Subject: Tracked mower for steep banks

Hello,

Our contractors cut road banks, dams and orchard terraces where nobody should ride or walk behind a machine. We need a petrol-electric tracked mower, steered by radio, with a 1,000 mm cut. We expect to sell 500 a year.

It must work all day on 30 degree slopes, climb short pitches of 40 degrees, and travel at 3 km/h or more. The operator sets the cutting height from the transmitter, at least from 40 to 130 mm, in under 15 seconds. A full tank should last an hour at full power.

It has to fit our trailers and pass under low branches: no more than 1,750 mm long, 1,500 mm wide and 700 mm high, and no more than 360 kg dry. Our workshops service 48 V traction systems, so please keep to that. To limit noise, the engine is governed to 3,000 rpm.

Knife tips must stay below 95 m/s. The knives must stop within 5 seconds when the stop button is pressed or the radio link is lost, and travel must stop too. The mower must pass the thrown-object test of ISO 5395. It works in dust, wet grass and rain, and our own people must be able to change wearing parts, tracks included, in a yard.

The works cost should be about €6,000, engine included. At our numbers, tooling has to earn its place.

We are an ordinary farm-machinery maker with presses, machining, fabrication and a paint line. Around us are foundries, forges, plastics and rubber moulders, gear cutters, spring makers, platers and electronics assemblers.

Please send us a proposal.

Regards

**Design reasoning**

**What the slope asks of the tracks**

I size the drive at the 360 kg limit.

- On 30 degrees the weight pulls back with 360 × 9.81 × sin 30° = 1,766 N. Rolling drag, taken as a tenth of the load on the ground, adds 306 N.
- The belt's middle runs at 98 mm radius on the sprocket, so each side needs 2,072 × 0.098 / 2 = 102 N m.
- On 40 degrees the same sum gives 124 N m.

Each side has a 48 V, 1.5 kW servo motor of 4.8 N m and a 30:1 worm gearbox. At 73% efficiency that gives 105 N m continuously, and 170 N m at peak. At 3,000 rpm the sprocket turns at 100 rpm, which is 3.7 km/h.

At full load the motors draw 2 × 37 A × 48 V = 3.6 kW. A 4 kW alternator covers this, and four 12 V, 20 Ah batteries take the peaks. The 11 kW engine has about 7 kW left for the knives.

**Where the cutter, engine and motors go**

| Choice | Taken | Alternative | Why it loses |
|---|---|---|---|
| Cutter | between the tracks | ahead of them | two staggered rotors need 744 mm, which leaves 1,006 mm for the tracks; the deck hangs ahead of the idlers and digs in at the foot of a bank |
| Rotors | two, staggered | one of 1,001 mm | its tips reach 157 m/s at 3,000 rpm, so it needs a reducer |
| Engine | on the deck | on the chassis | the deck drops 121 mm and moves 45 mm forward, which a belt from a fixed engine cannot follow |
| Track gearbox | worm | planetary | more efficient, but the 213 mm motor then lies in line with the sprocket and runs into the rail, 118 mm inside the gearbox's plate |

Cutting between the tracks has a price. The machine is 1,366 mm wide, so a strip of 182 mm stays uncut beside a wall or kerb.

**A cut without a middle strip**

The spindles are 488 mm apart across the machine and 230 mm apart along it, or 539 mm in a straight line. At 472 mm across, the cut would be 985 mm, 15 mm short of the brief, so the spindles, the deck's sides and the tracks stand 8 mm further out on each side than that would need. The knife circles overlap by 25 mm across the cut, yet swung knives still pass 20 mm apart. Side by side, untimed rotors could not overlap. Crabbing by more than 7 degrees one way uses the overlap up and leaves a strip.

All blade pulleys are equal, so tip speed is 314 rad/s × 0.257 m = 81 m/s. The knives swing back from stones. Each weighs about 0.166 kg, with its centre 0.20 m out, and pulls 3.3 kN on its M12 bolt.

One SPA belt drives both spindles, and a sprung jockey tensions its back. I estimate that it slips at 8 kW, and at 6.7 kW at the end of the take-up.

**Lifting a deck that carries its engine**

The deck with engine and alternator weighs about 120 kg. It hangs from four crank arms that reach 250 mm. Tie rods make front and rear turn alike, so the deck stays level.

Two actuators push the front cranks at a 93 mm lever. Raised, which is the worst place, they need 120 × 9.81 × 250 / 93 = 3,165 N, or 1,580 N each against 2,000 N rated. Their 50 mm stroke takes 10 s and moves the cut from 150 to 29 mm. Apart from end switches they have no position sensors, so the operator judges the height by eye. Both push one rigid crank pair; how evenly they share the load must be measured.

**Tracks on a tube frame**

Each of the two 40 × 40 × 2 rails carries its track frame on two outriggers and a sloping strut. With the whole weight on one track, 3,532 N × 206 mm is shared by three tubes of 3,470 mm³. That gives about 70 MPa if they share equally. Whether S235 leaves room for shocks isn't shown: uneven sharing, the rails' twist and weld fatigue have to be worked out.

There is no suspension. Four pairs of road wheels and two pairs of idlers per side spread the load over 1,100 mm of belt. The front idler slides back 35 mm to free the track.

The sprocket is overhung on the gearbox's own bearings, which saves a third bearing. With an estimated 2.2 kN at peak torque, acting 85 mm from the hollow shaft, the 25 mm drive shaft bends at 122 MPa. Its fatigue with torsion, and the gearbox bearings' life, are still to be calculated.

**What 500 a year pays for**

The cost aim rules out press dies for the deck, box and covers: these are cut by laser and folded. Wheels are different. There are 24 per machine, or 12,000 a year, so moulds earn their place.

| Pieces | Material | Process and what it asks |
|---|---|---|
| Rails, bumper, cage | S235 tube | sawn or bent; 80 mm bend radius on the square tube |
| Track plates, deck, engine bed | S235, 2.5 to 5 mm | laser, some folded; corner reliefs on the deck |
| Cranks | S355, 8 mm | laser, eyes reamed |
| Box, covers, guards | DC01, 1.5 and 2 mm | laser, folded or rolled |
| Wheels | PA6-GF30 | moulded with draft; bearing seat bored afterwards |
| Sprockets | ductile iron | sand-cast; hub faced, bored and broached |
| Drive shafts, spindles | 42CrMo4, C45 | turned, keyseats milled |
| Spindle housings | aluminium 6061-T6 | turned, both bearings in one bore |
| Pivot bushes | phosphor bronze | turned |
| Knives | 42CrMo4 | laser, folded, hardened, ground |
| Curtain flaps | EPDM | moulded round a mandrel |
| Fuel tank | DC01 | rolled shell, spun ends, welded |

Engine, motors, gearboxes, actuators, alternator, clutch, tracks, belts, bearings and batteries are bought.

**Stopping, and wires to a moving deck**

The blade clutch holds only with current. Without it, an 8 N m spring brake acts on two rotors of about 0.038 kg m² each: 0.076 × 314 / 8 = 3 s. The stop button also drops the traction contactor and earths the ignition. On a lost link the controller drops the clutch; its command to halt travel isn't in the model yet and must be added.

The batteries and electronics sit in a folded box at the rear, with membrane grommets, a filtered fan and floor drains. Fuel hose, control cables and engine leads hang in loops long enough for the deck's travel.

**Building it and changing belts**

1. Weld and coat the chassis with its track frames and box.
2. Fit the drives, wheels and tracks.
3. Build the deck with its engine, and raise it into the chassis.
4. Fit the lift brackets and linkage, then electrics, tank and cage.

For a blade belt, the alternator's guard, the bed's rear cover, both belt covers and the hatch under the clutch come off, and the clutch's lead is unplugged. The belt then passes over each spindle pulley through a 17 mm gap.

**Against the brief**

| Target | Verdict |
|---|---|
| 1,000 mm cut | met: 488 mm between the spindles and 256.5 mm beyond each make 1,001 mm |
| Height 40–130 mm in 15 s | met: 29–150 mm in 10 s |
| 1,750 × 1,500 × 700 mm | met: 1,577 × 1,366 × 624 mm |
| 360 kg dry | to be tested: estimated at 280 kg, but the pieces add up to about 320 kg |
| 30° all day, 40° briefly | to be tested: driving straight at 30° and 360 kg leaves only 3% of torque in hand, with drag and gearbox efficiency assumed; turning torque and balance need sums, grip a trial, and engine oiling at this tilt its maker's word |
| 3 km/h | met: 3.7 km/h |
| 48 V, 3,000 rpm | met: four 12 V batteries in series, engine specified at 3,000 rpm |
| Tips below 95 m/s | met: 81 m/s |
| Knives stop in 5 s, travel stops | to be tested: 3 s worked out for the knives; the command that halts travel on a lost link must still be added |
| One hour on a tank | to be tested: the shell holds 7.0 L, and I expect 5.2 L/h at full power |
| ISO 5395 thrown objects | to be tested: skirts at the sides, rubber curtains front and rear |
| Dust, wet grass and rain | to be tested; motors, actuators and alternator still lack a sealing class |
| Wearing parts changed in a yard | to be tested: bolted covers and a sliding idler serve it |
| 500 a year | not shown: processes chosen for it, shop hours not yet added up |
| €6,000 | not costed until quotes and hours are in; served by laser-cut sheet, stock tube, catalogue drives and no third sprocket bearing |

Five weak spots stay open. The overhung sprocket gets a third bearing if its sums fail. The unsprung tracks need their shock loads measured. The belt's lower grip at the end of its take-up calls for a stronger jockey spring. The strip left when the mower crabs by more than 7 degrees one way calls for longer knives and more stagger. With only 9 mm between the raised deck and the frame, the actuators may overrun by 3.3 mm at most.

design.py (build123d, millimetres) builds the pieces and their assembly, and ends with product, the parts list, where each made piece names the folder of its shop programs. Its other words: bodies: what moves as one, the first standing still; joins: how the copies of a body hold; joints: a tree, each at 0 in the pose drawn; stops: copies that meet at the end of a range; loops: pins that close a linkage; couples: gears, screws, belts and cables; rolls: how it runs on the floor; springs: their two ends; cables: drawn only; order: each copy with the way it comes from, and how far; show: about six seconds of the product at work; along: threaded on before the wire is fixed; bends: pressed aside as the other moves; in_place: wound, tied or threaded where it sits; yearly: how many are made in a year; spec: the ratings, loads, sizes and flows of such a product; drives: what moves each axis; unit: two parts of one bought reducer or screw. Part 1 of 5:

FILE: design.py
"""Tracked remote-control slope mower, petrol-electric, 1,000 mm cut.

The front is at -x and the left side at -y. Sizes across the machine are distances from its centre plane.
"""
from collections import Counter
from functools import cache
from math import acos, atan2, cos, degrees, hypot, pi, radians, sin, sqrt, tan

from build123d import *


SIDES = (-1, 1)  # left, right
CLEARANCE = {5: 5.5, 6: 6.6, 8: 9, 10: 11, 12: 13.5}
PITCH = {3: 0.5, 4: 0.7, 5: 0.8, 6: 1, 8: 1.25, 10: 1.5, 12: 1.75}
WASHER = {8: (8.4, 16, 1.6), 10: (10.5, 20, 2)}
WELD_NUT_HOLE, WELD_NUT_SPIGOT = 10.5, 0.9  # DIN 929 M8: its spigot centres it in this hole
BEARING_6204, BEARING_6205 = (20, 28.6, 47, 14), (25, 33.6, 52, 15)  # sealed; bore, inner ring, outside, width
HOUSING_FIT, SHAFT_FIT, AXLE_FIT = 0.012, 0.01, -0.02  # bearing seats: K7 in aluminium, k6 on shafts that turn, g6 on axles
EDGE_BREAK = 0.3  # on the cut edges that a hand meets, where the sheet is too large to tumble

# Chassis
TUBE, TUBE_WALL, TUBE_CORNER = 40, 2, 4
FRAME_Z = 273
FRAME_TOP = FRAME_Z + TUBE / 2
RAIL_Y = 382
RAIL_IN, RAIL_OUT = RAIL_Y - TUBE / 2, RAIL_Y + TUBE / 2
BUMPER_X, CROSS_X, BEARER_X, REAR_BAR_X = -805, -606, 498, 712
BUMPER_KNEE, BUMPER_WING, BUMPER_SWEEP = 566, 122, 38
BUMPER_RADIUS = 80  # the bender's least radius for this tube
REAR_BAR_HALF = 680
OUTRIGGER_X = (22, 286)
STRUT_X, STRUT_SLOPE, STRUT_LENGTH = -272, 17.3, 208  # its end lies under the track plate's edge, 17 from the guide lugs
REAR_RAIL_Y = RAIL_Y - TUBE
STAY_X, RAIL_END = 510, 550
RIVET_NUT_D, RIVET_NUT_HEAD, RIVET_NUT_LENGTH = 11, 12.6, 15

# Cage
CAGE_DEPTH, CAGE_RADIUS = 20, 45
CAGE_X, CAGE_LEG, CAGE_FLAT = 16, 706, 357
CAGE_Z, CAGE_SHOULDER_Z = 614, 534
CAGE_BAR_X = (-318, 350)
FOOT_T, FOOT_LENGTH, FOOT_WIDTH, FOOT_HOLE = 5, 80, 44, 26
FOOT_BOLTS = ((-650, RAIL_Y), (REAR_BAR_X + 4, RAIL_Y + 42))

# Track units
TRACK_Y, TRACK_WIDTH, TRACK_LINKS = 608, 150, 53
TRACK_BELT, LUG_HEIGHT, LUG_PHASE = 12, 13, 0.45
LUG = ((12, 10), (14, 28), (26, 38), (26, 54), (9, 54), (7, 44), (0, 46), (-8, 60), (-8, 74), (-29, 74), (-29, 57), (-16, 34), (-12, 10))
GUIDE_GAP, GUIDE_WIDTH, GUIDE_HEIGHT, DRIVE_BAR_R = 25, 12, 23, 11
IDLER_X, IDLER_R, IDLER_WIDTH = 550, 95, 37
ROAD_PITCH, ROAD_R, ROAD_WIDTH = 219, 65, 31
IDLER_Z = LUG_HEIGHT + TRACK_BELT + IDLER_R
ROAD_Z = LUG_HEIGHT + TRACK_BELT + ROAD_R - 0.5  # the road wheels carry the weight and sink into the rubber
AXLES = [(-IDLER_X, IDLER_Z), (IDLER_X, IDLER_Z), *[((k - 1.5) * ROAD_PITCH, ROAD_Z) for k in range(4)]]
SPROCKET_X, SPROCKET_Z, SPROCKET_R = 410, 343, 92
SPROCKET_TEETH, SPROCKET_WIDTH, SPROCKET_HUB, SPROCKET_HUB_R, SPROCKET_STOCK = 11, 20, (-42, 13), 23, 2
TRACK_WHEELS = [(-IDLER_X, IDLER_Z, IDLER_R), (IDLER_X, IDLER_Z, IDLER_R), (SPROCKET_X, SPROCKET_Z, SPROCKET_R)]
PLATE_T, PLATE_GAP, PLATE_END_R, PLATE_TOP_R = 5, 34, 60, 39
PLATE_IN, PLATE_OUT = TRACK_Y - PLATE_GAP / 2 - PLATE_T, TRACK_Y + PLATE_GAP / 2 + PLATE_T
WINDOW_SILL, WINDOW_SLOPE = 164, 0.2
TENSION_WINDOW = (-462, -390, 104, 158)
WEB_T, WEB_LENGTH, WEB_LAND = 4, 170, 6  # two webs box each frame's nose, above and below the tensioner
ACCESS_D, DRIVE_NOTCH_R = 54, 60  # the inner plate's notch passes the sprocket's hub and a socket for the gearbox bolts
WHEEL_IN, WHEEL_WALL, WHEEL_SPOKES, WHEEL_BLEND = 26, 4, 6, 2
SPOKE_SECTIONS, SPOKE_DRAFT = ((26, IDLER_WIDTH - 2, 12.5, 7), (IDLER_R, IDLER_WIDTH - 8, 25, 14)), 8  # radius, height, half the foot, corner
SEAT_FROM, SEAT_D, SHOULDER_STOCK, LIP_D, LIP_T = 10, 46.92, 0.4, 38, 2
SEAT_TO = SEAT_FROM + BEARING_6204[3]
AXLE_COLLAR, AXLE_BODY, AXLE_HALF, AXLE_PLAY = 30, 26, 53.5, 0.4
CIRCLIP_20, CIRCLIP_47, CIRCLIP_52 = (19, 1.2, 1.3), (49.5, 1.75, 1.85), (55, 2, 2.15)  # DIN 471 and 472: groove, ring, groove's width
BLOCK_FRONT, BLOCK_REAR, BLOCK_HEIGHT, BLOCK_CORNER = 25, 45, 48, 8
BLOCK_WIDTH, BLOCK_BORE = PLATE_GAP - AXLE_PLAY, AXLE_COLLAR + 0.1
ANCHOR_FRONT, ANCHOR_T, TENSION_ROD = -410, 8, 160  # a nut lies on each side of the anchor, both in the window
IDLER_RETREAT = 35  # it frees 69 of track, and lifting the guide lugs over the idler takes 67

# Track drives
WORM_OFFSET, WORM_RATIO, GEARBOX_Y = 63, 30, 467
GEARBOX_HALF, GEARBOX_FACE, GEARBOX_SPIGOT, GEARBOX_CIRCLE, GEARBOX_THREAD = 72, 53, 80, 95, 14  # NMRV 063
MOTOR_FACE, MOTOR_SIZE, MOTOR_LENGTH, MOTOR_FLANGE, MOTOR_BOLT = 164, 110, 165, 12, 46
GEARBOX_PLATE_T, GEARBOX_HOLE = 8, 8.5
GEARBOX_PLATE_Y = GEARBOX_Y + GEARBOX_FACE
# The sprocket is overhung on the gearbox's own two bearings: 2.2 kN at peak torque, 85 from the hollow shaft, bends the shaft by 122 MPa.
DRIVE_D, HOLLOW_HALF, DRIVE_THREAD, DRIVE_WASHER = 25, 56, (8, 20), (8.4, 35, 3)
HOLLOW_FROM, HOLLOW_TO = GEARBOX_Y - HOLLOW_HALF - TRACK_Y, GEARBOX_Y + HOLLOW_HALF - TRACK_Y
DRIVE_SHAFT_FROM, DRIVE_SHAFT_TO = HOLLOW_FROM, SPROCKET_HUB[1] - 1
GEARBOX_KEY, SPROCKET_KEY, PULLEY_KEY = (8, 7, 70, 4), (8, 7, 50, 4), (8, 7, 22, 4)  # DIN 6885: width, height, length, depth in the shaft
HUB_KEYWAY = 3.3  # the sprocket's two keys bear 44 MPa at rated torque and 72 at peak

# Deck lift
LIFT_T, BASE_T, GUSSET_T = 8, 6, 6
BASE_FRONT, BASE_REAR, UPRIGHT_IN = -562, -36, 337
BASE_TOP, UPRIGHT_OUT = FRAME_TOP + BASE_T, UPRIGHT_IN + LIFT_T
BASE_BOLT_X, GUSSET_X, TOWER_X, TOWER_Z = (-537, -300, -52), (-503, -90), -265, 430
PIVOT_X, PIVOT_Z = (-541, -55), 355
ARM_TIP, TIE_PIN, PUSH_PIN = (250, -25), (-18, 56), (-30, 93)  # from the crank's pivot
ACTUATOR_PINS, STROKE = 205, 50
PUSH_X, PUSH_Z = PIVOT_X[0] + PUSH_PIN[0], PIVOT_Z + PUSH_PIN[1]
ANCHOR_X = PUSH_X + ACTUATOR_PINS
PIVOT_PLAY, CRANK_PLAY, PIVOT_D, BUSH_FLANGE = 0.4, 1, 16, 1.5
EYE, EYE_D, EYE_NOSE, EYE_LENGTH, EYE_THREAD, SLEEVE_FLANGE = 20, 12, 11, 40, 22, 1
BUSH_LENGTH, SLEEVE_LENGTH = BUSH_FLANGE + LIFT_T + CRANK_PLAY, SLEEVE_FLANGE + EYE + PIVOT_PLAY
BUSH_REACH, SLEEVE_REACH = BUSH_FLANGE + (LIFT_T + CRANK_PLAY) / 2, SLEEVE_FLANGE + (EYE + PIVOT_PLAY) / 2
REAR_CRANK_Y = UPRIGHT_IN - BUSH_REACH
TIE_Y = REAR_CRANK_Y - LIFT_T / 2 - SLEEVE_REACH
FRONT_CRANK_Y = TIE_Y - SLEEVE_REACH - LIFT_T / 2
ACTUATOR_Y = UPRIGHT_IN - SLEEVE_REACH
LUG_FACE_Y = (FRONT_CRANK_Y + BUSH_REACH, REAR_CRANK_Y - BUSH_REACH)
FORK_T, FORK_WIDTH, FORK_BACK = 3, 25, 18
FORK_IN = ACTUATOR_Y - SLEEVE_REACH
SHAFT_TUBE, SHAFT_WALL, PUSH_BAR_D, PUSH_BAR_THREAD = 25, 2.5, 20, 23
STUB_D, STUB_PLUG, STUB_PROUD, STUB_STEP, STUB_END = 12, 25, 2, UPRIGHT_IN - 5, 370
TIE_ROD_D, TIE_ROD_THREAD, TIE_ROD_LENGTH = 10, 35, PIVOT_X[1] - PIVOT_X[0] - 2 * (EYE_LENGTH - EYE_THREAD + 4)

# Deck
DECK_T, DECK_TOP, DECK_SKIRT, DECK_HALF, DECK_FRONT = 2.5, 204, 66, 513, -662  # raised, its tubes stay 9 under the frame, for 3.3 of overrun at the actuators
DECK_REAR, DECK_LIP = 540, 25  # the rear is open under a folded lip, 96 behind the knives, and lets the grass out through a second curtain
SKIRT_LEAD = (70, 30)
DECK_BAR_HALF, STIFFENER_Y, STIFFENER_REAR = 496, 324, 480
CURTAIN_REACH, CURTAIN_Z, CURTAIN_D, EAR_T = 49, 212, 20, 5
CURTAIN_X = (DECK_FRONT - CURTAIN_REACH, DECK_REAR + CURTAIN_REACH)
FLAPS, FLAP_PITCH, FLAP_WIDTH, FLAP_DROP, FLAP_T, FLAP_GRIP = 13, 77.7, 76.2, 78, 5, 0.2  # the row swings 6 clear of each skirt
BED_T, BED_TOP, BED_HALF, BED_FRONT, BED_REAR, BED_RADIUS = 4, 290, 185, -215, 345, 5
BED_FOOT, BED_BOLT_Y, BED_BOLT_X = 218, 203, ((-195, 110, 328), (-195, 30, 328))
BED_END_T, BED_ARCH, BED_ARCH_TOP = 2.5, 224, 273  # the belt passes over each spindle pulley through a gap of 17
BED_COVER_LAP, BED_COVER_SCREW, BED_COVER_NOTCH = 25, (13, 120), (-168, 10)  # the rear end comes off for the belts
ENGINE_X, ENGINE_PILOT, ENGINE_FEET, ENGINE_FOOT_T, VEE = -98, 150, (75, 135), 22, 40
CRANK_D, CRANK_KEY, CRANK_KEY_LENGTH, CRANK_SHOULDER, CRANK_END = 25.4, 6.35, 63.5, BED_TOP - 9, BED_TOP - 80  # the standard 1 x 3 5/32 in shaft
CLUTCH_LOW, CLUTCH_HUB_END, CLUTCH_R, CLUTCH_EAR, CLUTCH_PIN = 197, 204, 65, 84, (10, 16)
CLUTCH_CLIP_X, CLUTCH_CLIP_Y = (460, 250, 40), -125  # its lead lies on the deck, under the belts and the jockey
ALTERNATOR_AT, ALTERNATOR_EAR, ALTERNATOR_EAR_T = (180, 40), (60, 80), 12
ALTERNATOR_SLIDE, NUT_BAR_WIDTH, NUT_BAR_T = (-20, 25), 22, 8  # inward to fit its belt, outward to take it up
SPINDLES = ((-45, -244), (185, 244))
CUT_Z, KNIFE_T, KNIFE_WIDTH, KNIFE_PIVOT, ROTOR_R = 150, 4, 56, 170, 257  # the rotors overlap by 25 across the cut, and swung knives pass 20 apart
KNIFE_BEVEL, KNIFE_WING, KNIFE_HOLE, KNIFE_SWING = 30, 25, 20, (-166, 119)  # a knife swings until its wing meets the carrier
KNIFE_WING_SHORT = 6  # the wing's corner stays inside the circle of the cutting corner
CARRIER_T, CARRIER_WIDTH, CARRIER_CIRCLE = 8, 64, 45
CARRIER_Z = CUT_Z + KNIFE_T + PIVOT_PLAY / 2
HUB_Z, HUB_T, HUB_D, HUB_SPIGOT = CARRIER_Z + CARRIER_T, 10, 62, 6
SPINDLE_D, SPINDLE_BEARING_Z, SPINDLE_TOP, SPINDLE_THREAD = BEARING_6205[0], (176, 211), 255, (10, 24)
SPINDLE_BODY, SPINDLE_FLANGE, SPINDLE_FLANGE_T, SPINDLE_CIRCLE, SPINDLE_HOUSING = 66, 108, 8, 88, (173, 232)
SPINDLE_PAD_T, SPINDLE_PAD_HALF, SPINDLE_PAD_OUT, SPINDLE_PAD_CORNER = 3, 62, 85, 30  # its long end reaches under the stiffener
# Narrow V-belts, ISO 4184 section SPA: about 7.5 kW on the 110 datum pulleys of the blades, and 5 kW, cogged, on the alternator's 90
BELT_SECTION, PULLEY_WIDTH = (13, 10), 20
PULLEY_R, BLADE_BELT_Z = 58, 246
PULLEY_HUB_R, PULLEY_NOSE_R, PULLEY_NOSE = 21, 15.5, 2.5  # the nose bears on the inner ring, inside the circlip, and the keyway runs out through it
CHARGE_R, CHARGE_BELT_Z, ALTERNATOR_R = 60, CRANK_SHOULDER - PULLEY_WIDTH / 2, 48
GROOVE_ANGLE, GROOVE_ROOM = 34, 3
JOCKEY_PIVOT, JOCKEY_ANGLE, JOCKEY_ARM, JOCKEY_R = (140, 88), 20, 110, 55
JOCKEY_STOP, JOCKEY_SWING, JOCKEY_HALF, STOP_PIN = 55, 11, 24, (10, 30)
JOCKEY_HOOK, JOCKEY_TAIL, JOCKEY_SQUARE = (188, -230), 40, 13  # the tail ends behind the bed, with a hole for a half-inch square drive
JOCKEY_PAD_R, JOCKEY_PAD_T, JOCKEY_BOSS = 40, 6, (25, 30)
JOCKEY_Z, JOCKEY_HUB = BLADE_BELT_Z - 19, 8
# The spring pulls 175 N with its initial tension: the belt slips at 8 kW, and at 6.7 kW at the end of the take-up.
SPRING_D, SPRING_WIRE, SPRING_COILS, SPRING_LENGTH, SPRING_FREE = 24, 2.5, 50, 340, 163
SPRING_EYE, SPRING_TONGUE, SPRING_SLANT, SPRING_ANCHOR_T = 5.5, 13, 180 - JOCKEY_ANGLE, 4
HATCH_HOLE, HATCH_CIRCLE, HATCH_D = 204, 240, 264  # the belts pass under the clutch through it
HATCH_T, HATCH_DEPTH, HATCH_FLOOR_R, HATCH_BEND, HATCH_DRAIN = 2, 12, 94, 6, 9
COVER_T, COVER_IN, COVER_OUT, COVER_WIDTH, COVER_SCREW_Y, COVER_SCREW_PITCH = 1.5, 150, 306.5, 260, 162, 105  # the right cover lifts off past the rear lug's pivot screw
GUARD_T, GUARD_TOP, GUARD_FAR, GUARD_FOOT, GUARD_APRON = 1.5, 442, -75, 28, 58
MUFFLER_X, MUFFLER_Z, MUFFLER_R = -438, 322, 52
SHIELD_FRONT, SHIELD_REAR, SHIELD_BOTTOM, SHIELD_TOP, SHIELD_HALF, SHIELD_SCREW_Y = -500, -395, 258, 388, 158, 100
SHIELD_BEND, SHIELD_SHOULDER, SHIELD_PITCH, SHIELD_SLOT = 36, 27, 11, 5

# Fuel tank
TANK_X, TANK_Y, TANK_Z, TANK_R, TANK_T, TANK_SHELL = 227, -200, 440, 100, 1.5, 230
TANK_SKIRT, TANK_KNUCKLE, TANK_CROWN = 9, 20, 300
TANK_LAP, TANK_END_R = 6, TANK_R - TANK_T - 0.1  # each end is pushed into the shell and welded in the step
NECK_X, NECK_D, NECK_PITCH, NECK_FROM, NECK_TO, NECK_THREAD = (0, 84), 40, 1.5, 94, 130, 12
OUTLET_X, OUTLET_D, OUTLET_LENGTH, OUTLET_THREAD = -12, 16, 14, (10, 1)  # near the middle, where it stays under the fuel on a slope
TAP_DROP, TAP_BARB = 16, 30
HOSE_D, HOSE_X, HOSE_CLIP_Y, HOSE_CLIP_REACH = 11, 35, (-40, 100), 14
FILTER_AT, FILTER_WAY, FILTER_HALF = (-145, 203, 440), (-3, 0, 1), 40
TANK_FEET_X, TANK_FOOT_T, TANK_BOLT_Y = (133, 302), 3, -326
BRACKET_T, BRACKET_WIDTH, BRACKET_TOP = 5, 50, 425
SADDLE_X, SADDLE_T, SADDLE_GAP, SADDLE_BOLT = 242, 6, 4, (-42, -114)  # the tank's third fixing; its shell touches nothing

# Electrical box; inside it, sizes count from the lower edge of its front wall
BOX_X, BOX_LENGTH, BOX_HEIGHT, BOX_HALF, BOX_T = 475, 260, 162, 331, 2
BOX_KNEE, PANEL_SLOPE = 106, 40
BOX_LID = round(BOX_LENGTH - (BOX_HEIGHT - BOX_KNEE) / tan(radians(PANEL_SLOPE)), 1)
LID_T, LID_SKIRT, LID_SCREW_X, LID_SCREW_Y = 1.5, 12, (20, 172), 320
CLINCH_HOLE = 6.4
GROMMET_HOLE, SIDE_GROMMET, FRONT_GROMMET = 32, (156, 87), (-270, 133)
FLOOR_GROMMET_HOLE, FLOOR_GROMMET, DRAIN_AT, DRAIN_D = 26, (201, 152), (205, 290), 6
# Each grommet's membrane is pierced to fit its cables: two places across the hole, and the diameter
SIDE_LEADS = {"power": (2, -5, 12), "signal": (3, 7, 7), "lift": (-7, 2, 5)}
FRONT_LEADS = {"starter": (-6, 5, 8), "earth": (5, -6, 8), "clutch": (6, 6, 5), "ignition": (-6, -6, 6), "coil": (0, 0, 4)}
FLOOR_LEADS = {"plus": (0, -5, 8), "minus": (0, 5, 8), "sensor": (-7, 0, 4)}
SERVICE_Y, SERVICE_Z, SERVICE_LAP = (-190, 150), (22, 86), (24, 10)  # the rear opening to the fuses and power terminals
VENT_Y, VENT_Z, VENT_HOLE, FAN_DEPTH = 282, 54, (68, 68), 28  # the fan blows in at the driver, and the air leaves on the left
REGULATOR_AT, REGULATOR_SIZE, REGULATOR_HOLES = (120, -40), (120, 200, 40), (100, 220)  # under the floor, in the open air
SENSOR_AT, SENSOR_EYE = (196, -218), 24
LEVERS, LEVER_SCREW = ((94, 111, 0), (218, 94, 28)), 26  # x, z, tilt of the base
METER_Y, ROCKER_Y, ANTENNA_Y, STOP_Y, ISOLATOR_Y, START_Y = 175, (45, -40), -95, -150, -215, -278
METER_HOLE, ROCKER_HOLE, PANEL_HOLE = (30, 72), (21, 37), 22.4
BATTERY, STARTER_BATTERY, STARTER_Y = (181, 170, 77), (150, 87, 110), -250
STRAP_X, STARTER_STRAP_X, STRAP_WIDTH, STRAP_FOOT, STRAP_HOLE, STRAP_LIP = 88, 127, 30, 26, 16, 20
DRIVER_AT, DRIVER_SIZE, DRIVER_HOLES = (121, 255), (146, 102, 54), (130, 80)
RECEIVER_AT, FUSE_STUD_Y = (27, 232), 28
TIE_X = (175, 380)
BOARD_AT, BOARD_SIZE, BOARD_HOLES, STANDOFF = (243, 112), (130, 76, 1.6), (120, 66), 10
GEAR_PLATE_X, GEAR_PLATE_HALF, GEAR_PLATE_TOP, GEAR_Z = BOX_T + BATTERY[0], 198, 95, 48
GEAR_SCREW = (160, 186)
GEAR_HEEL, GEAR_HEEL_HALF = 30, 130
SWITCHGEAR = {"solenoid": (-150, 60), "contactor": (-62, 70), "fuse": (25, 64), "charge fuse": (110, 64)}  # y, between its studs


# Sketches and features that several pieces share

def rounded(corners):
    """A face from corners (x, y) or (x, y, radius)."""
    points, ends, edges = [Vector(*c[:2]) for c in corners], [], []
    for k, point in enumerate(points):
        radius = corners[k][2] if len(corners[k]) > 2 else 0
        back, ahead = (points[k - 1] - point).normalized(), (points[(k + 1) % len(points)] - point).normalized()
        half = radians(back.get_angle(ahead)) / 2
        ends.append((point + back * radius / tan(half), point + ahead * radius / tan(half)))
        if radius:
            edges.append(Edge.make_three_point_arc(ends[k][0], point + (back + ahead).normalized() * radius * (1 / sin(half) - 1), ends[k][1]))
    edges += [Edge.make_line(ends[k - 1][1], ends[k][0]) for k in range(len(ends))]
    face = Face(Wire(edges))
    return face if face.normal_at().Z > 0 else -face


def strip(points, thickness, radius):
    """The section of a bent sheet that lies to the left of the line through the points."""
    points = [Vector(*p) for p in points]
    lefts = [Vector(0, 0, 1).cross(b - a).normalized() for a, b in zip(points, points[1:])]
    near, far = [], []
    for point, before, after in zip(points, [lefts[0], *lefts], [*lefts, lefts[-1]]):
        turn = before.cross(after).Z
        radii = (0, 0) if abs(turn) < 1e-9 else (radius + thickness, radius) if turn > 0 else (radius, radius + thickness)
        other = point + (before + after) * thickness / (1 + before.dot(after))
        near.append((point.X, point.Y, radii[0]))
        far.append((other.X, other.Y, radii[1]))
    return rounded(near + far[::-1])


def band(wheels, out=0.0):
    """The line of a band that runs anticlockwise round wheels (x, y, r); a wheel on its back has a negative r."""
    ways = [atan2(b[1] - a[1], b[0] - a[0]) - acos((a[2] - b[2]) / hypot(b[0] - a[0], b[1] - a[1])) for a, b in zip(wheels, wheels[1:] + wheels[:1])]
    edges = []
    for k, wheel in enumerate(wheels):
        def rim(angle, on=wheel):
            return (on[0] + (on[2] + out) * cos(angle), on[1] + (on[2] + out) * sin(angle))
        sweep = (ways[k] - ways[k - 1]) % (2 * pi) - (2 * pi if wheel[2] < 0 else 0)
        edges.append(Edge.make_line(rim(ways[k - 1], wheels[k - 1]), rim(ways[k - 1])))
        edges.append(Edge.make_three_point_arc(rim(ways[k - 1]), rim(ways[k - 1] + sweep / 2), rim(ways[k])))
    return Wire(edges)


def hull(*circles):
    return Face(band(list(circles)))


def lathe(profile):
    """A solid of revolution about z from corners (r, z) or (r, z, radius)."""
    with BuildPart() as part:
        revolve(Plane.XZ * rounded(profile), Axis.Z)
    return part.part


def ring(bore, outside, length):
    with BuildPart() as part:
        with BuildSketch():
            Circle(outside / 2)
            Circle(bore / 2, mode=Mode.SUBTRACT)
        extrude(amount=length)
    return part.part


def chamfered(d, low, high, edge):
    """Corners (r, z) of a round face from low to high; its ends step by edge, outward in a bore."""
    way = 1 if high > low else -1
    return [(d / 2 + edge, low), (d / 2, low + way * abs(edge)), (d / 2, high - way * abs(edge)), (d / 2 + edge, high)]


def sleeve(bore, outside, length, edge):
    return chamfered(outside, 0, length, -edge) + chamfered(bore, length, 0, edge)


def tapped(d, depth):
    """A blind tapped hole down from z = 0, with the tap drill's run-out and point."""
    core, floor = round(d - PITCH[d], 1) / 2, depth + 3 * PITCH[d]
    return lathe([(0, 0), (d / 2, 0), (d / 2, -depth), (core, -depth), (core, -floor), (0, -floor - core * tan(radians(31)))])


def block(x, y, z, radius=0.0, along=Axis.Z):
    """A box between the limits x, y and z, with the edges along one axis rounded."""
    with BuildPart() as part:
        with Locations((x[0], y[0], z[0])):
            Box(x[1] - x[0], y[1] - y[0], z[1] - z[0], align=Align.MIN)
        if radius:
            fillet(part.edges().filter_by(along), radius)
    return part.part


def rod(start, end, d):
    return Solid.make_cylinder(d / 2, (Vector(end) - Vector(start)).length, Plane(start, z_dir=Vector(end) - Vector(start)))


def tube_section(width=TUBE, depth=TUBE):
    with BuildSketch() as section:
        RectangleRounded(width, depth, TUBE_CORNER)
        RectangleRounded(width - 2 * TUBE_WALL, depth - 2 * TUBE_WALL, TUBE_CORNER - TUBE_WALL, mode=Mode.SUBTRACT)
    return section.sketch


def frame_tube(plane, start, end, rivet_nuts=()):
    """Square tube along the plane's normal, with countersunk holes for rivet nuts in its upper wall."""
    with BuildPart() as part:
        extrude(plane.offset(start) * tube_section(), amount=end - start)
        if rivet_nuts:
            with Locations(*[(x, y, TUBE / 2) for x, y in rivet_nuts]):
                CounterSinkHole(RIVET_NUT_D / 2, RIVET_NUT_HEAD / 2, depth=2 * TUBE_WALL, counter_sink_angle=90)
    return part.part


def plate(outline, thickness, holes=()):
    """A flat plate, half on each side of z = 0, with holes (x, y, d)."""
    with BuildPart() as part:
        with BuildSketch():
            add(outline)
            for x, y, d in holes:
                with Locations((x, y)):
                    Circle(d / 2, mode=Mode.SUBTRACT)
        extrude(amount=thickness / 2, both=True)
    return part.part


def deburred(blank, thickness, windows=False):
    """A sheet with the cut edges of its outline, and of its windows, broken on both sides."""
    with BuildPart() as part:
        add(blank)
        flats = [face for face in part.faces().filter_by(GeomType.PLANE) if 2 * face.area / face.outer_wire().length > thickness]
        bends = [face for face in part.faces().filter_by(GeomType.CYLINDER) if any(edge.length > 2 * thickness for edge in face.edges().filter_by(GeomType.LINE))]
        rims = Counter(edge for face in flats + bends for edge in (face if windows else face.outer_wire()).edges())
        chamfer([edge for edge, faces in rims.items() if faces == 1], EDGE_BREAK)
    return part.part


def tray(length, width, drop, end_drop, thickness):
    """A sheet under z = 0 with both sides and the +x end folded down, and reliefs at its corners."""
    half, relief = width / 2, 3 * thickness
    with BuildPart() as part:
        extrude(Plane.YZ * strip([(half, -drop), (half, 0), (-half, 0), (-half, -drop)], thickness, thickness), amount=length - relief)
        extrude(Plane.XZ * strip([(length, -end_drop), (length, 0), (0, 0)], thickness, thickness), amount=half - relief, both=True)
    return part.part


def keyway(bore, width, above):
    """The cutter for a hub's keyway, toward +x."""
    return block((0, bore / 2 + above), (-width / 2, width / 2), (-300, 300))


def key_seat(key, shaft, middle, run_out=0.0):
    """The cutter for a shaft's keyseat, toward +x; with run_out it is open at the upper end."""
    width, _, length, depth = key
    with BuildPart() as part:
        with BuildSketch(Plane.YZ.offset(shaft / 2 - depth)):
            with Locations((0, middle + run_out / 2)):
                SlotOverall(length + run_out, width, rotation=90)
        extrude(amount=2 * depth)
    return part.part


def groove(radius, section, z):
    """Corners of a V-belt groove, from below, for a belt whose back lies at radius."""
    depth = section[1] + GROOVE_ROOM
    top, floor = section[0] / 2, section[0] / 2 - depth * tan(radians(GROOVE_ANGLE / 2))
    return [(radius, z - top), (radius - depth, z - floor), (radius - depth, z + floor), (radius, z + top)]


def grooved_rim(radius, width, section, z):
    edges = chamfered(2 * radius, z - width / 2, z + width / 2, -0.5)
    return edges[:2] + groove(radius, section, z) + edges[2:]


def circle_of(diameter, count=4, start=45):
    return [(diameter / 2 * cos(radians(start + 360 * k / count)), diameter / 2 * sin(radians(start + 360 * k / count))) for k in range(count)]


def corners_of(x, y):
    return [(i * x, j * y) for i in SIDES for j in SIDES]


# Standard parts

def shank(d, length):
    tip = min(0.6, 0.12 * d)
    return lathe([(0, 0), (d / 2, 0), (d / 2, tip - length), (d / 2 - tip, -length), (0, -length)])


def hexagon(flats, height):
    corner, edge = flats / sqrt(3), 0.062 * flats
    with BuildPart() as part:
        with BuildSketch():
            RegularPolygon(corner, 6)
        extrude(amount=height)
        add(lathe([(0, 0), (flats / 2 - 0.01, 0), (corner + 0.01, edge), (corner + 0.01, height - edge), (flats / 2 - 0.01, height), (0, height)]), mode=Mode.INTERSECT)
    return part.part


@cache
def make_cap_screw(d, length):
    head, key = {3: (5.5, 2.5), 4: (7, 3), 5: (8.5, 4), 6: (10, 5), 8: (13, 6), 10: (16, 8)}[d]
    with BuildPart() as part:
        add(lathe([(0, 0), (head / 2, 0), (head / 2, 0.9 * d), (head / 2 - 0.1 * d, d), (0, d)]))
        add(shank(d, length))
        with BuildSketch(Plane.XY.offset(d)):
            RegularPolygon(key / 2, 6, major_radius=False)
        extrude(amount=-0.55 * d, mode=Mode.SUBTRACT)
    return part.part


@cache
def make_button_screw(d, length):
    head, key = {5: (9.5, 3), 6: (10.5, 4)}[d]
    with BuildPart() as part:
        add(lathe([(0, 0), (head / 2, 0), (head / 2, 0.1 * d), (0.4 * head, 0.42 * d, 0.4 * d), (0.62 * key, 0.55 * d), (0, 0.55 * d)]))
        add(shank(d, length))
        with BuildSketch(Plane.XY.offset(0.55 * d)):
            RegularPolygon(key / 2, 6, major_radius=False)
        extrude(amount=-0.35 * d, mode=Mode.SUBTRACT)
    return part.part


@cache
def make_hex_bolt(d, length):
    flats, height = {5: (8, 3.5), 8: (13, 5.3), 10: (16, 6.4), 11.11: (15.9, 7), 12: (18, 7.5)}[d]
    with BuildPart() as part:
        add(hexagon(flats, height))
        add(shank(d, length))
    return part.part


@cache
def make_nut(d, collar=0.0):
    flats, height = {5: (8, 4.7), 8: (13, 6.8), 10: (16, 8.4), 12: (18, 10.8), 22: (27, 4)}[d]
    with BuildPart() as part:
        add(hexagon(flats, height))
        if collar:
            with Locations((0, 0, height)):
                Cone(0.47 * flats, 0.4 * flats, collar, align=(Align.CENTER, Align.CENTER, Align.MIN))
        Hole(d / 2)
    return part.part


def make_lock_nut(d):
    return make_nut(d, collar=0.3 * d)


@cache
def make_washer(d):
    return ring(*WASHER[d])


@cache
def make_inner_ring(bearing):
    return lathe(sleeve(bearing[0], bearing[1], bearing[3], 0.5))


@cache
def make_outer_ring(bearing):
    return lathe(sleeve(bearing[1] + 0.6, bearing[2], bearing[3], 0.5))


@cache
def make_circlip(bore, outside, thickness):
    with BuildPart() as part:
        add(ring(bore, outside, thickness))
        add(block((0, outside), (-2, 2), (0, thickness)), mode=Mode.SUBTRACT)
    return part.part


def make_shaft_circlip():
    neck, thickness, _ = CIRCLIP_20
    with BuildPart() as part:
        with BuildSketch():
            with Locations((-0.6, 0)):
                Circle(neck / 2 + 2)
            with Locations((neck / 2 + 1.5, 0)):
                RectangleRounded(5, 9, 2)
                Rectangle(10, 1.5, mode=Mode.SUBTRACT)
            Circle(neck / 2, mode=Mode.SUBTRACT)
        extrude(amount=thickness)
    return part.part


def make_weld_nut():
    with BuildPart() as part:
        with BuildSketch():
            RegularPolygon(7, 6, major_radius=False)
            Circle(4, mode=Mode.SUBTRACT)
        extrude(amount=6.5)
        with BuildSketch():
            Circle((WELD_NUT_HOLE - 0.1) / 2)
            Circle(4, mode=Mode.SUBTRACT)
        extrude(amount=-WELD_NUT_SPIGOT)
    return part.part


@cache
def make_key(key):
    width, height, length, _ = key
    with BuildPart() as part:
        with BuildSketch(Plane.YZ):
            SlotOverall(length, width, rotation=90)
        extrude(amount=height)
    return part.part


@cache
def make_rivet_nut():
    sink = (RIVET_NUT_HEAD - RIVET_NUT_D) / 2
    return lathe([(4, 0), (RIVET_NUT_HEAD / 2, 0), (RIVET_NUT_D / 2, -sink), (RIVET_NUT_D / 2, -RIVET_NUT_LENGTH), (4, -RIVET_NUT_LENGTH)])


@cache
def make_clinch_nut():
    return lathe([(2.5, -0.9), (CLINCH_HOLE / 2, -0.9), (CLINCH_HOLE / 2, 0), (4.35, 0), (4.35, 2), (2.5, 2)])


def make_stud(d, length):
    return lathe([(0, 0), (d / 2, 0), (d / 2, length - 0.6), (d / 2 - 0.6, length), (0, length)])


@cache
def make_tube_cap():
    inside = TUBE - 2 * TUBE_WALL + 0.06
    with BuildPart() as part:
        with BuildSketch():
            RectangleRounded(TUBE, TUBE, TUBE_CORNER)
        extrude(amount=3)
        chamfer(part.faces().sort_by(Axis.Z)[-1].edges(), 1.5)
        with BuildSketch():
            RectangleRounded(inside, inside, TUBE_CORNER - TUBE_WALL)
            RectangleRounded(inside - 4, inside - 4, 1, mode=Mode.SUBTRACT)
        extrude(amount=-12)
    return part.part


# Chassis and cage

ACROSS = Plane(origin=(0, 0, 0), x_dir=(1, 0, 0), z_dir=(0, 1, 0))
BUMPER_TIP = (BUMPER_WING * sin(radians(BUMPER_SWEEP)), BUMPER_KNEE + BUMPER_WING * cos(radians(BUMPER_SWEEP)))
BUMPER_LINE = [(BUMPER_TIP[0], -BUMPER_TIP[1], 0), (0, -BUMPER_KNEE, 0), (0, BUMPER_KNEE, 0), (*BUMPER_TIP, 0)]
HOOP_HALF = [(CAGE_LEG, FRAME_TOP + FOOT_T), (CAGE_LEG, CAGE_SHOULDER_Z), (CAGE_FLAT, CAGE_Z)]
HOOP_LINE = [(-x, 0, z) for x, z in HOOP_HALF] + [(x, 0, z) for x, z in HOOP_HALF[::-1]]
RAIL_ENDS, REAR_RAIL_ENDS = (BUMPER_X + TUBE / 2, RAIL_END), (BEARER_X + TUBE / 2, REAR_BAR_X - TUBE / 2)
RAIL_NUTS = [(x, 0) for x in (FOOT_BOLTS[0][0], *BASE_BOLT_X)]
REAR_BAR_NUTS = [(FOOT_BOLTS[1][0] - REAR_BAR_X, side * FOOT_BOLTS[1][1]) for side in SIDES]


def make_rail():
    return frame_tube(Plane.YZ, *RAIL_ENDS, RAIL_NUTS)


def make_rear_rail():
    """It laps inside the rail's end, and carries the box and the rear bar."""
    return frame_tube(Plane.YZ, *REAR_RAIL_ENDS)


def make_cross_member():
    return frame_tube(ACROSS, -RAIL_IN, RAIL_IN)


def make_rear_bar():
    return frame_tube(ACROSS, -REAR_BAR_HALF, REAR_BAR_HALF, REAR_BAR_NUTS)


def make_outrigger():
    return frame_tube(Plane.XY, 0, PLATE_OUT - RAIL_OUT)


def make_gearbox_stay():
    return frame_tube(Plane.XY, 0, GEARBOX_PLATE_Y - RAIL_OUT)


def make_strut():
    """The front outrigger, mitred to dip under the track."""
    with BuildPart() as part:
        extrude(Plane.XY.offset(-TUBE) * tube_section(), amount=STRUT_LENGTH + TUBE)
        split(bisect_by=Plane(origin=(0, 0, 0), z_dir=(0, -sin(radians(STRUT_SLOPE)), cos(radians(STRUT_SLOPE)))))
    return part.part


def bent_tube(line, radius, section, flat_side):
    with BuildPart() as part:
        with BuildLine() as path:
            FilletPolyline(*line, radius=radius)
        sweep(Plane(line[0], x_dir=flat_side, z_dir=Vector(line[1]) - Vector(line[0])) * section, path.wire())
    return part.part


def make_bumper():
    return bent_tube(BUMPER_LINE, BUMPER_RADIUS, tube_section(), (0, 0, 1))


def make_cage_hoop():
    return bent_tube(HOOP_LINE, CAGE_RADIUS, tube_section(TUBE, CAGE_DEPTH), (0, 1, 0))


def make_cage_bar():
    with BuildPart() as part:
        extrude(ACROSS * tube_section(TUBE, CAGE_DEPTH), amount=RAIL_IN, both=True)
    return part.part


def make_cage_foot():
    """Its origin is the middle of the screw's hole."""
    with BuildSketch() as outline:
        with Locations((-FOOT_HOLE, 0)):
            RectangleRounded(FOOT_LENGTH, FOOT_WIDTH, 4)
    return plate(outline.sketch, FOOT_T, [(0, 0, CLEARANCE[8])])


# Track units; plates are drawn flat, with the machine's z as their y

def track_plate_outline(front_window=12, flare=WINDOW_SLOPE):
    front, rear = [(side * IDLER_X, IDLER_Z, PLATE_END_R) for side in SIDES]
    x0, x1, z0, z1 = TENSION_WINDOW
    with BuildSketch() as outline:
        add(hull(front, rear, (SPROCKET_X, SPROCKET_Z, PLATE_TOP_R)))
        add(hull(rear, (SPROCKET_X, SPROCKET_Z, 48)))
        fillet(outline.vertices().sort_by_distance((SPROCKET_X - 35, SPROCKET_Z + 33))[0], 25)
        for x, r, length, slope in ((-345, front_window, 59, flare), (-134, 14, 101, WINDOW_SLOPE)):
            far = r + length * slope * 0.7
            add(hull((x, WINDOW_SILL + r, r), (x + length, WINDOW_SILL + far, far)), mode=Mode.SUBTRACT)
        add(rounded([(79, WINDOW_SILL, 22), (261, WINDOW_SILL, 10), (241, 243, 20), (79, 213, 22)]), mode=Mode.SUBTRACT)
        add(rounded([(290, WINDOW_SILL, 18), (468, WINDOW_SILL, 27), (404, 263, 14), (274, 236, 10)]), mode=Mode.SUBTRACT)
        add(rounded([(x0, z0, 4), (x1, z0, 4), (x1, z1, 4), (x0, z1, 4)]), mode=Mode.SUBTRACT)
        with Locations((IDLER_RETREAT - IDLER_X - PLATE_END_R, IDLER_Z)):  # the front axle's slot
            SlotCenterToCenter(2 * PLATE_END_R, AXLE_BODY + AXLE_PLAY, mode=Mode.SUBTRACT)
        with Locations(*[(x, FRAME_Z) for x in OUTRIGGER_X]):
            RectangleRounded(TUBE + 0.4, TUBE + 0.4, TUBE_CORNER, mode=Mode.SUBTRACT)
        with Locations(*AXLES[1:]):
            Circle((AXLE_BODY + 0.2) / 2, mode=Mode.SUBTRACT)
    return outline.sketch


STRUT_Z = FRAME_Z - 1
GEARBOX_SCREWS = [(SPROCKET_X + x, SPROCKET_Z + z) for x, z in circle_of(GEARBOX_CIRCLE)]


def outer_plate_blank():
    return plate(track_plate_outline(), PLATE_T, [(SPROCKET_X, SPROCKET_Z, ACCESS_D)])


def make_outer_plate():
    return deburred(outer_plate_blank(), PLATE_T, windows=True)


def inner_plate_blank():
    seat = STRUT_Z - (PLATE_IN + PLATE_T - RAIL_OUT) * tan(radians(STRUT_SLOPE)) - TUBE / 2 / cos(radians(STRUT_SLOPE))
    with BuildSketch() as outline:
        add(track_plate_outline(front_window=10, flare=0))
        with Locations((STRUT_X, seat + TUBE)):  # the strut's notch
            RectangleRounded(TUBE + 0.4, 2 * TUBE, 3, mode=Mode.SUBTRACT)
        with Locations((SPROCKET_X, SPROCKET_Z)):
            Circle(DRIVE_NOTCH_R, mode=Mode.SUBTRACT)
    return plate(outline.sketch, PLATE_T)


def make_inner_plate():
    return deburred(inner_plate_blank(), PLATE_T, windows=True)


def make_track_web():
    """It lies between the track plates, set in from their edges, and is welded to both from outside."""
    with BuildPart() as part:
        with BuildSketch():
            Rectangle(WEB_LENGTH, PLATE_GAP)
        extrude(amount=WEB_T / 2, both=True)
    return part.part


def make_gearbox_plate():
    low, x0, x1 = FRAME_Z - 30, OUTRIGGER_X[1] - 30, STAY_X + 28
    with BuildSketch() as outline:
        add(rounded([(x0, low, 8), (x1, low, 8), (x1, FRAME_TOP + 12, 12), (SPROCKET_X + 50, SPROCKET_Z + 60, 25), (SPROCKET_X - 50, SPROCKET_Z + 60, 25), (x0, FRAME_TOP + 12, 12)]))
        with Locations((OUTRIGGER_X[1], FRAME_Z)):
            RectangleRounded(TUBE + 0.4, TUBE + 0.4, TUBE_CORNER, mode=Mode.SUBTRACT)
        with Locations((SPROCKET_X, SPROCKET_Z)):
            Circle(GEARBOX_SPIGOT / 2 + 0.2, mode=Mode.SUBTRACT)
    return plate(outline.sketch, GEARBOX_PLATE_T, [(x, z, GEARBOX_HOLE) for x, z in GEARBOX_SCREWS])


AXLE_GROOVE = (WHEEL_IN + SEAT_TO, WHEEL_IN + SEAT_TO + CIRCLIP_20[2])


def axle_end():
    """From the middle to one end: collar between the plates, body, 6204 seat and DIN 471 groove."""
    collar, shoulder, (clip, end) = BLOCK_WIDTH / 2, WHEEL_IN + SEAT_FROM, AXLE_GROOVE
    seat, neck = (BEARING_6204[0] + AXLE_FIT) / 2, CIRCLIP_20[0] / 2
    return [(AXLE_COLLAR / 2 - 0.4, collar), (AXLE_BODY / 2, collar), (AXLE_BODY / 2, shoulder - 0.5), (AXLE_BODY / 2 - 0.5, shoulder), (seat, shoulder),
            (seat, clip), (neck, clip), (neck, end), (seat, end), (seat, AXLE_HALF - 0.6), (seat - 0.6, AXLE_HALF), (0, AXLE_HALF)]


AXLE_PROFILE = [(r, -z) for r, z in axle_end()[::-1]] + chamfered(AXLE_COLLAR, -BLOCK_WIDTH / 2, BLOCK_WIDTH / 2, -0.4)[1:3] + axle_end()


def make_axle():
    return lathe(AXLE_PROFILE)


def make_tension_block():
    with BuildPart() as part:
        with BuildSketch():
            with Locations(((BLOCK_REAR - BLOCK_FRONT) / 2, 0)):
                RectangleRounded(BLOCK_FRONT + BLOCK_REAR, BLOCK_HEIGHT, BLOCK_CORNER)
        extrude(amount=BLOCK_WIDTH / 2, both=True)
        Hole(BLOCK_BORE / 2)
        add(rod((0, 0, 0), (BLOCK_REAR, 0, 0), 12), mode=Mode.SUBTRACT)
    return part.part


def make_tension_anchor():
    """It stands across both windows, and is welded to their upper and lower edges."""
    low, high = TENSION_WINDOW[2] - IDLER_Z + 0.2, TENSION_WINDOW[3] - IDLER_Z - 0.2
    half = PLATE_GAP / 2 + PLATE_T - 1
    return plate(rounded([(low, -half, 1), (high, -half, 1), (high, half, 1), (low, half, 1)]), ANCHOR_T, [(0, 0, CLEARANCE[12])])


# The 6204 seat with its lead-in and DIN 472 groove, the shoulder that the bearing stops on, and the lip for the hub cap
WHEEL_GROOVE, WHEEL_LIP = (SEAT_FROM - CIRCLIP_47[2], SEAT_FROM), SEAT_TO + WHEEL_WALL
WHEEL_BORE = [(SEAT_D / 2 + 0.8, 0), (SEAT_D / 2, 0.8), (SEAT_D / 2, SEAT_TO), (LIP_D / 2 + 1, SEAT_TO), (LIP_D / 2 + 1, WHEEL_LIP - LIP_T), (LIP_D / 2, WHEEL_LIP - LIP_T), (LIP_D / 2, WHEEL_LIP)]


def bored_wheel(blank):
    with BuildPart() as part:
        add(blank)
        add([lathe([(0, 0), *WHEEL_BORE, (0, WHEEL_LIP)]), rod((0, 0, WHEEL_GROOVE[0]), (0, 0, WHEEL_GROOVE[1]), CIRCLIP_47[0])], mode=Mode.SUBTRACT)
    return part.part


def spoke(inset):
    """An idler's spoke along x, rounded and flared toward the rim; with inset, the hollow behind it."""
    sections = []
    for r, *sizes in SPOKE_SECTIONS:
        top, foot, corner = [size - inset for size in sizes]
        half = foot - (top + 1) * tan(radians(SPOKE_DRAFT))
        sections.append(Plane.YZ.offset(r) * rounded([(-foot, -1), (foot, -1), (half, top, corner), (-half, top, corner)]))
    return Solid.make_loft([s.outer_wire() for s in sections], ruled=True)


def idler_blank():
    """The idler as moulded: a corrugated web between rim and hub, with a radius in every inside corner."""
    rim, hub, boss, top, start = IDLER_R - WHEEL_WALL, 27.7, 37, IDLER_WIDTH, 180 / WHEEL_SPOKES
    with BuildPart() as pockets:
        add(lathe([(boss + 0.7, WHEEL_WALL, 2.5), (rim - 0.5, WHEEL_WALL, 2.5), (rim, top), (boss, top)]))
        with PolarLocations(0, WHEEL_SPOKES, start):
            add(spoke(0), mode=Mode.SUBTRACT)
        fillet(pockets.edges(Select.NEW), WHEEL_BLEND)
    with BuildPart() as hollow:
        add(lathe([(hub + 2, 0), (rim + 0.3, 0), (rim - 0.3, top), (hub + 2, top)]), rotation=(0, 0, 180))
        add(spoke(WHEEL_WALL), mode=Mode.INTERSECT)
        fillet(hollow.faces().sort_by(Axis.X)[-1].edges().filter_by_position(Axis.Z, 1, top), WHEEL_BLEND)
    with BuildPart() as part:
        add(lathe([(23, 0), (IDLER_R, 0), (IDLER_R - 0.4, top, 2), (LIP_D / 2 + 4.3, top), (LIP_D / 2 + 4, WHEEL_LIP, 1.2), (LIP_D / 2 - 0.5, WHEEL_LIP), (LIP_D / 2 - 0.4, SEAT_TO - SHOULDER_STOCK), (22.7, SEAT_TO - SHOULDER_STOCK)]))
        add([pockets.part, lathe([(hub - 0.4, 0), (boss - 3, 0), (boss - 3.8, top - WHEEL_WALL, WHEEL_BLEND), (hub + 0.2, top - WHEEL_WALL, WHEEL_BLEND)])], mode=Mode.SUBTRACT)
        with PolarLocations(0, WHEEL_SPOKES, start):
            add(hollow.part, mode=Mode.SUBTRACT)
    return part.part


def road_wheel_blank():
    """The road wheel as moulded: rim, web and hub, with ribs on both sides of the web."""
    rim, band, hub, top, web, skin = ROAD_R - WHEEL_WALL - 0.3, ROAD_R - 9, 27.6, ROAD_WIDTH, ROAD_WIDTH - 4, 3
    with BuildPart() as part:
        add(lathe([(23, 0), (hub - 0.4, 0), (hub, web - skin, 1), (band - 0.5, web - skin, 2), (band + 2, top - skin, 0.8), (rim, top - skin, 0.8), (rim + 0.6, 0), (ROAD_R, 0), (ROAD_R - 0.35, top, 2), (band, top),
                   (band - 2, web), (hub + 1.5, web), (hub + 0.5, top), (hub - 3, top), (hub - 3.3, SEAT_TO + WHEEL_WALL), (LIP_D / 2 - 0.5, SEAT_TO + WHEEL_WALL), (LIP_D / 2 - 0.4, SEAT_TO - SHOULDER_STOCK), (22.7, SEAT_TO - SHOULDER_STOCK)]))
        rib = extrude(Plane.YZ.offset(hub - 1) * rounded([(-0.8, 1), (0.8, 1), (1.2, web), (1.1, top - 1), (-1.1, top - 1), (-1.2, web)]), amount=rim - hub + 2, mode=Mode.PRIVATE)
        with PolarLocations(0, WHEEL_SPOKES):
            add(rib)
    return part.part


def make_idler():
    return bored_wheel(idler_blank())


def make_road_wheel():
    return bored_wheel(road_wheel_blank())


def make_hub_cap():
    """Its flange lies on z = 0, and the bead on its skirt snaps behind the wheel's lip; a screwdriver in the notch lifts it over the bead's 45 degree back."""
    skirt = LIP_D / 2 - 0.05
    with BuildPart() as part:
        add(lathe([(0, 0.6), (14.5, 0.6), (15.5, 2.2), (skirt - 1.6, 2.2), (skirt - 1.4, -3.8), (skirt - 0.2, -3.8), (skirt + 0.5, -2.7), (skirt + 0.5, -LIP_T - 0.5), (skirt, -LIP_T), (skirt, 0),
                   (23.5, 0), (23.3, 2.4, 1), (20.5, 2.4), (19.5, 4.2, 0.8), (14.5, 4.2), (13.5, 2.6), (0, 2.6)]))
        add(block((21, 25), (-3.5, 3.5), (0, 3), 1), mode=Mode.SUBTRACT)
    return part.part

def track_stations():
    """A plane on the belt's inner face at each link: x along the belt, z outward."""
    line, planes = band(TRACK_WHEELS, TRACK_BELT / 2), []
    for k in range(TRACK_LINKS):
        at = (k + LUG_PHASE) / TRACK_LINKS
        outward = (line % at).cross(Vector(0, 0, 1))
        planes.append(Plane(line @ at - outward * TRACK_BELT / 2, x_dir=line % at, z_dir=outward))
    return planes


def make_track():
    with BuildPart() as lug:
        extrude(Plane.XY.offset(TRACK_BELT - 4) * rounded(LUG), amount=LUG_HEIGHT + 4, taper=13)
    with BuildPart() as guide:
        with BuildSketch(Plane.XY.offset(3)):
            with Locations((0, (GUIDE_GAP + GUIDE_WIDTH) / 2), (0, -(GUIDE_GAP + GUIDE_WIDTH) / 2)):
                Rectangle(22, GUIDE_WIDTH)
        extrude(amount=-GUIDE_HEIGHT - 3, taper=7)
        with BuildSketch(Plane.XZ):
            Polygon((-DRIVE_BAR_R, 2), (-6, -9), (6, -9), (DRIVE_BAR_R, 2), align=None)
        extrude(amount=GUIDE_GAP / 2 + 3, both=True)
    with BuildPart() as part:
        extrude(Face(band(TRACK_WHEELS, TRACK_BELT), [band(TRACK_WHEELS)]), amount=TRACK_WIDTH / 2, both=True)
        links = []
        for at in track_stations():
            bent = any(hypot(at.origin.X - x, at.origin.Y - z) < r + 4 for x, z, r in TRACK_WHEELS)
            links += [at.offset(-2.5 * bent) * lug.part, at.offset(-2.5 * bent) * lug.part.mirror(Plane.XZ), at * guide.part]
        add(links, clean=False)
    return part.part


def sprocket_angle():
    bar = min((p.origin for p in track_stations()), key=lambda p: hypot(p.X - SPROCKET_X - 40, p.Y - SPROCKET_Z - 80))
    return degrees(atan2(bar.Y - SPROCKET_Z, bar.X - SPROCKET_X))


def sprocket_blank(stock):
    """The casting, drafted both ways from its middle, with stock on the hub's faces."""
    low, high, half, hub = SPROCKET_HUB[0] - stock, SPROCKET_HUB[1] + stock, SPROCKET_WIDTH / 2, SPROCKET_HUB_R
    with BuildPart() as part:
        add(lathe([(0, low), (hub - 0.8, low), (hub, -half, 2), (SPROCKET_R - 0.3, -half, 2), (SPROCKET_R, 0), (SPROCKET_R - 0.3, half, 2), (hub, half, 2), (hub - 0.3, high), (0, high)]))
        for radius, count, size in ((SPROCKET_R + 1, SPROCKET_TEETH, DRIVE_BAR_R + 2.5), (50, 5, 19)):
            with PolarLocations(radius, count):
                add(lathe([(0, -20), (size + 0.7, -20), (size, 0), (size + 0.7, 20), (0, 20)]), mode=Mode.SUBTRACT)
    return part.part


SPROCKET_BORE = chamfered(DRIVE_D + 0.02, SPROCKET_HUB[0], SPROCKET_HUB[1], 0.6)[:2] + [(DRIVE_D / 2 + 0.01, SPROCKET_HUB[1])]


def make_sprocket():
    with BuildPart() as part:
        add(sprocket_blank(SPROCKET_STOCK))
        add(block((-99, 99), (-99, 99), SPROCKET_HUB), mode=Mode.INTERSECT)
        add(lathe([(0, SPROCKET_HUB[0]), *SPROCKET_BORE, (0, SPROCKET_HUB[1])]), mode=Mode.SUBTRACT)
        with PolarLocations(0, 2):
            add(keyway(DRIVE_D, SPROCKET_KEY[0], HUB_KEYWAY), mode=Mode.SUBTRACT)
    return part.part


# Track drives

GEARBOX_KEY_AT, SPROCKET_KEY_AT = GEARBOX_Y - TRACK_Y, DRIVE_SHAFT_TO - SPROCKET_KEY[2] / 2
DRIVE_PROFILE = [(0, DRIVE_SHAFT_FROM), *chamfered(DRIVE_D - 0.02, DRIVE_SHAFT_FROM, DRIVE_SHAFT_TO, -0.8), (0, DRIVE_SHAFT_TO)]
SPROCKET_SPACER = sleeve(DRIVE_D + 0.2, 33, SPROCKET_HUB[0] - HOLLOW_TO, 0.4)
DRIVE_SEATS = [(GEARBOX_KEY, DRIVE_D, GEARBOX_KEY_AT, 0), (SPROCKET_KEY, DRIVE_D, SPROCKET_KEY_AT, 10)]


def make_drive_shaft():
    """The sprocket has two keys, opposite each other. A bolt in each end clamps hollow shaft, spacer and sprocket together."""
    with BuildPart() as part:
        add(lathe(DRIVE_PROFILE))
        add(key_seat(*DRIVE_SEATS[0]), mode=Mode.SUBTRACT)
        with PolarLocations(0, 2):
            add(key_seat(*DRIVE_SEATS[1]), mode=Mode.SUBTRACT)
        with Locations(Pos(0, 0, DRIVE_SHAFT_TO), Pos(0, 0, DRIVE_SHAFT_FROM) * Rot(180, 0, 0)):
            add(tapped(*DRIVE_THREAD), mode=Mode.SUBTRACT)
    return part.part


def make_sprocket_spacer():
    return lathe(SPROCKET_SPACER)


def make_access_plug():
    r = ACCESS_D / 2 - 0.05
    return lathe([(0, 1.2), (r - 1.5, 1.2), (r - 1.5, -2.5 - PLATE_T), (r - 0.5, -2.5 - PLATE_T), (r + 0.6, -PLATE_T), (r, -PLATE_T), (r, 0), (30, 0), (29.5, 3, 1), (7, 3), (6, 4.2), (0, 4.2)])


def make_gearbox():
    """NMRV 063 case with its motor adapter; the origin is on the output axis."""
    half, top, side, z = GEARBOX_HALF, 102, 51.5, WORM_OFFSET
    with BuildPart() as part:
        add(block((-half, half), (-side, side), (-half, top), 7, Axis.Y))
        for y in SIDES:
            skin = sorted((y * (side - 9), y * 60))
            add([block(x, skin, height, 4, Axis.Y) for x in ((-64, -24), (-18, 18), (24, 64)) for height in ((-64, -4), (4, 50), (58, 94))], mode=Mode.SUBTRACT)
        add([block((-56, 56), (-33, 33), (top - 8, top), 6), block((half - 8, half), (-33, 33), (-56, 24), 6, Axis.X)], mode=Mode.SUBTRACT)
        add([rod((0, -GEARBOX_FACE, 0), (0, GEARBOX_FACE, 0), 110), rod((0, -55.5, 0), (0, 55.5, 0), GEARBOX_SPIGOT), rod((0, 0, z), (half + 3, 0, z), 58)])
        add([rod((x, -side, h), (x, side, h), 18) for x in (-50, 50) for h in (-50, 80)])
        add([rod((x, -60, h), (x, 60, h), 8.5) for x in (-50, 50) for h in (-50, 80)], mode=Mode.SUBTRACT)
        add([rod((10, 0, top - 8), (10, 0, top + 8), 10), rod((10, 0, top + 4), (10, 0, top + 11), 15), block((-38, -4), (-16, 16), (top - 8, top - 7))])
        add([block((x - 13, x + 13), (y - 7, y + 7), (top - 1, top + 1.5), 3) for x, y in corners_of(50, 43)])
        for x, size in ((-half, 76), (MOTOR_FLANGE - MOTOR_FACE, 100)):
            with BuildSketch(Plane.YZ.offset(x)):
                with Locations((0, z)):
                    RectangleRounded(size, size, 24)
        loft()
        add(block((-MOTOR_FACE, MOTOR_FLANGE - MOTOR_FACE), (-55, 55), (z - 55, z + 55), 8, Axis.X))
        add([rod((0, -60, 0), (0, 60, 0), 40), rod((0, -14, 0), (0, 14, 0), 98), rod((-MOTOR_FACE, 0, z), (60, 0, z), 30), rod((-70, 0, z), (-52, 0, z), 42),
             rod((-MOTOR_FACE, 0, z), (4 - MOTOR_FACE, 0, z), 95)], mode=Mode.SUBTRACT)
        add([rod((-MOTOR_FACE, y, z + h), (MOTOR_FLANGE + 2 - MOTOR_FACE, y, z + h), 8) for y, h in corners_of(MOTOR_BOLT, MOTOR_BOLT)], mode=Mode.SUBTRACT)
        add([rod((x, y * GEARBOX_FACE, h), (x, y * (GEARBOX_FACE - GEARBOX_THREAD), h), 8) for x, h in circle_of(GEARBOX_CIRCLE) for y in SIDES], mode=Mode.SUBTRACT)
    return part.part


def make_worm_wheel():
    with BuildPart() as part:
        add(lathe([(DRIVE_D / 2, -HOLLOW_HALF), (19.96, -HOLLOW_HALF), (19.96, -13.8), (47.5, -13.8), (47.5, 13.8), (19.96, 13.8), (19.96, HOLLOW_HALF), (DRIVE_D / 2, HOLLOW_HALF)]))
        add(keyway(DRIVE_D, GEARBOX_KEY[0], HUB_KEYWAY), mode=Mode.SUBTRACT)
    return part.part


def make_worm():
    """Along z from the motor's face, bored for the 19 mm motor shaft and its key."""
    with BuildPart() as part:
        add(lathe([(9.5, 5), (14.96, 5), (14.96, MOTOR_FACE - 69.9), (20.96, MOTOR_FACE - 69.9), (20.96, MOTOR_FACE - 52.1), (14.96, MOTOR_FACE - 52.1),
                   (14.96, MOTOR_FACE + 59.8), (0, MOTOR_FACE + 59.8), (0, 46), (9.5, 46)]))
        add(block((0, 12.3), (-3, 3), (0, 46)), mode=Mode.SUBTRACT)
    return part.part


def make_motor():
    """Along -z from its flange, with +x up."""
    half, end = MOTOR_SIZE / 2, -MOTOR_LENGTH
    with BuildPart() as part:
        with BuildSketch():
            RectangleRounded(MOTOR_SIZE, MOTOR_SIZE, 8)
            with Locations(*corners_of(MOTOR_BOLT, MOTOR_BOLT)):
                Circle(CLEARANCE[8] / 2, mode=Mode.SUBTRACT)
        extrude(amount=-MOTOR_FLANGE)
        with BuildSketch(Plane.XY.offset(-MOTOR_FLANGE)):
            Rectangle(MOTOR_SIZE, MOTOR_SIZE)
            with Locations(*corners_of(half, half)):
                RectangleRounded(38, 38, 9, mode=Mode.SUBTRACT)
            with PolarLocations(half, 4):
                with GridLocations(1, 9, 1, 7):
                    Rectangle(4, 3.5, mode=Mode.SUBTRACT)
        extrude(amount=end + MOTOR_FLANGE)
        add(lathe([(0, end), (47, end), (47, end - 22), (43, end - 24), (43, end - 48, 5), (0, end - 48)]))
        with PolarLocations(0, 12, 15):
            add(block((40, 51), (-2, 2), (end - 22, end)))
        add([block((-76, -38), (-22, 22), (end - 40, end - 2), 5), rod((0, 0, 0), (0, 0, 3), 94.96)])
        add([rod((0, 0, 3), (0, 0, end + 10), 22), rod((0, 0, -20), (0, 0, end + 25), 62)], mode=Mode.SUBTRACT)
    return part.part
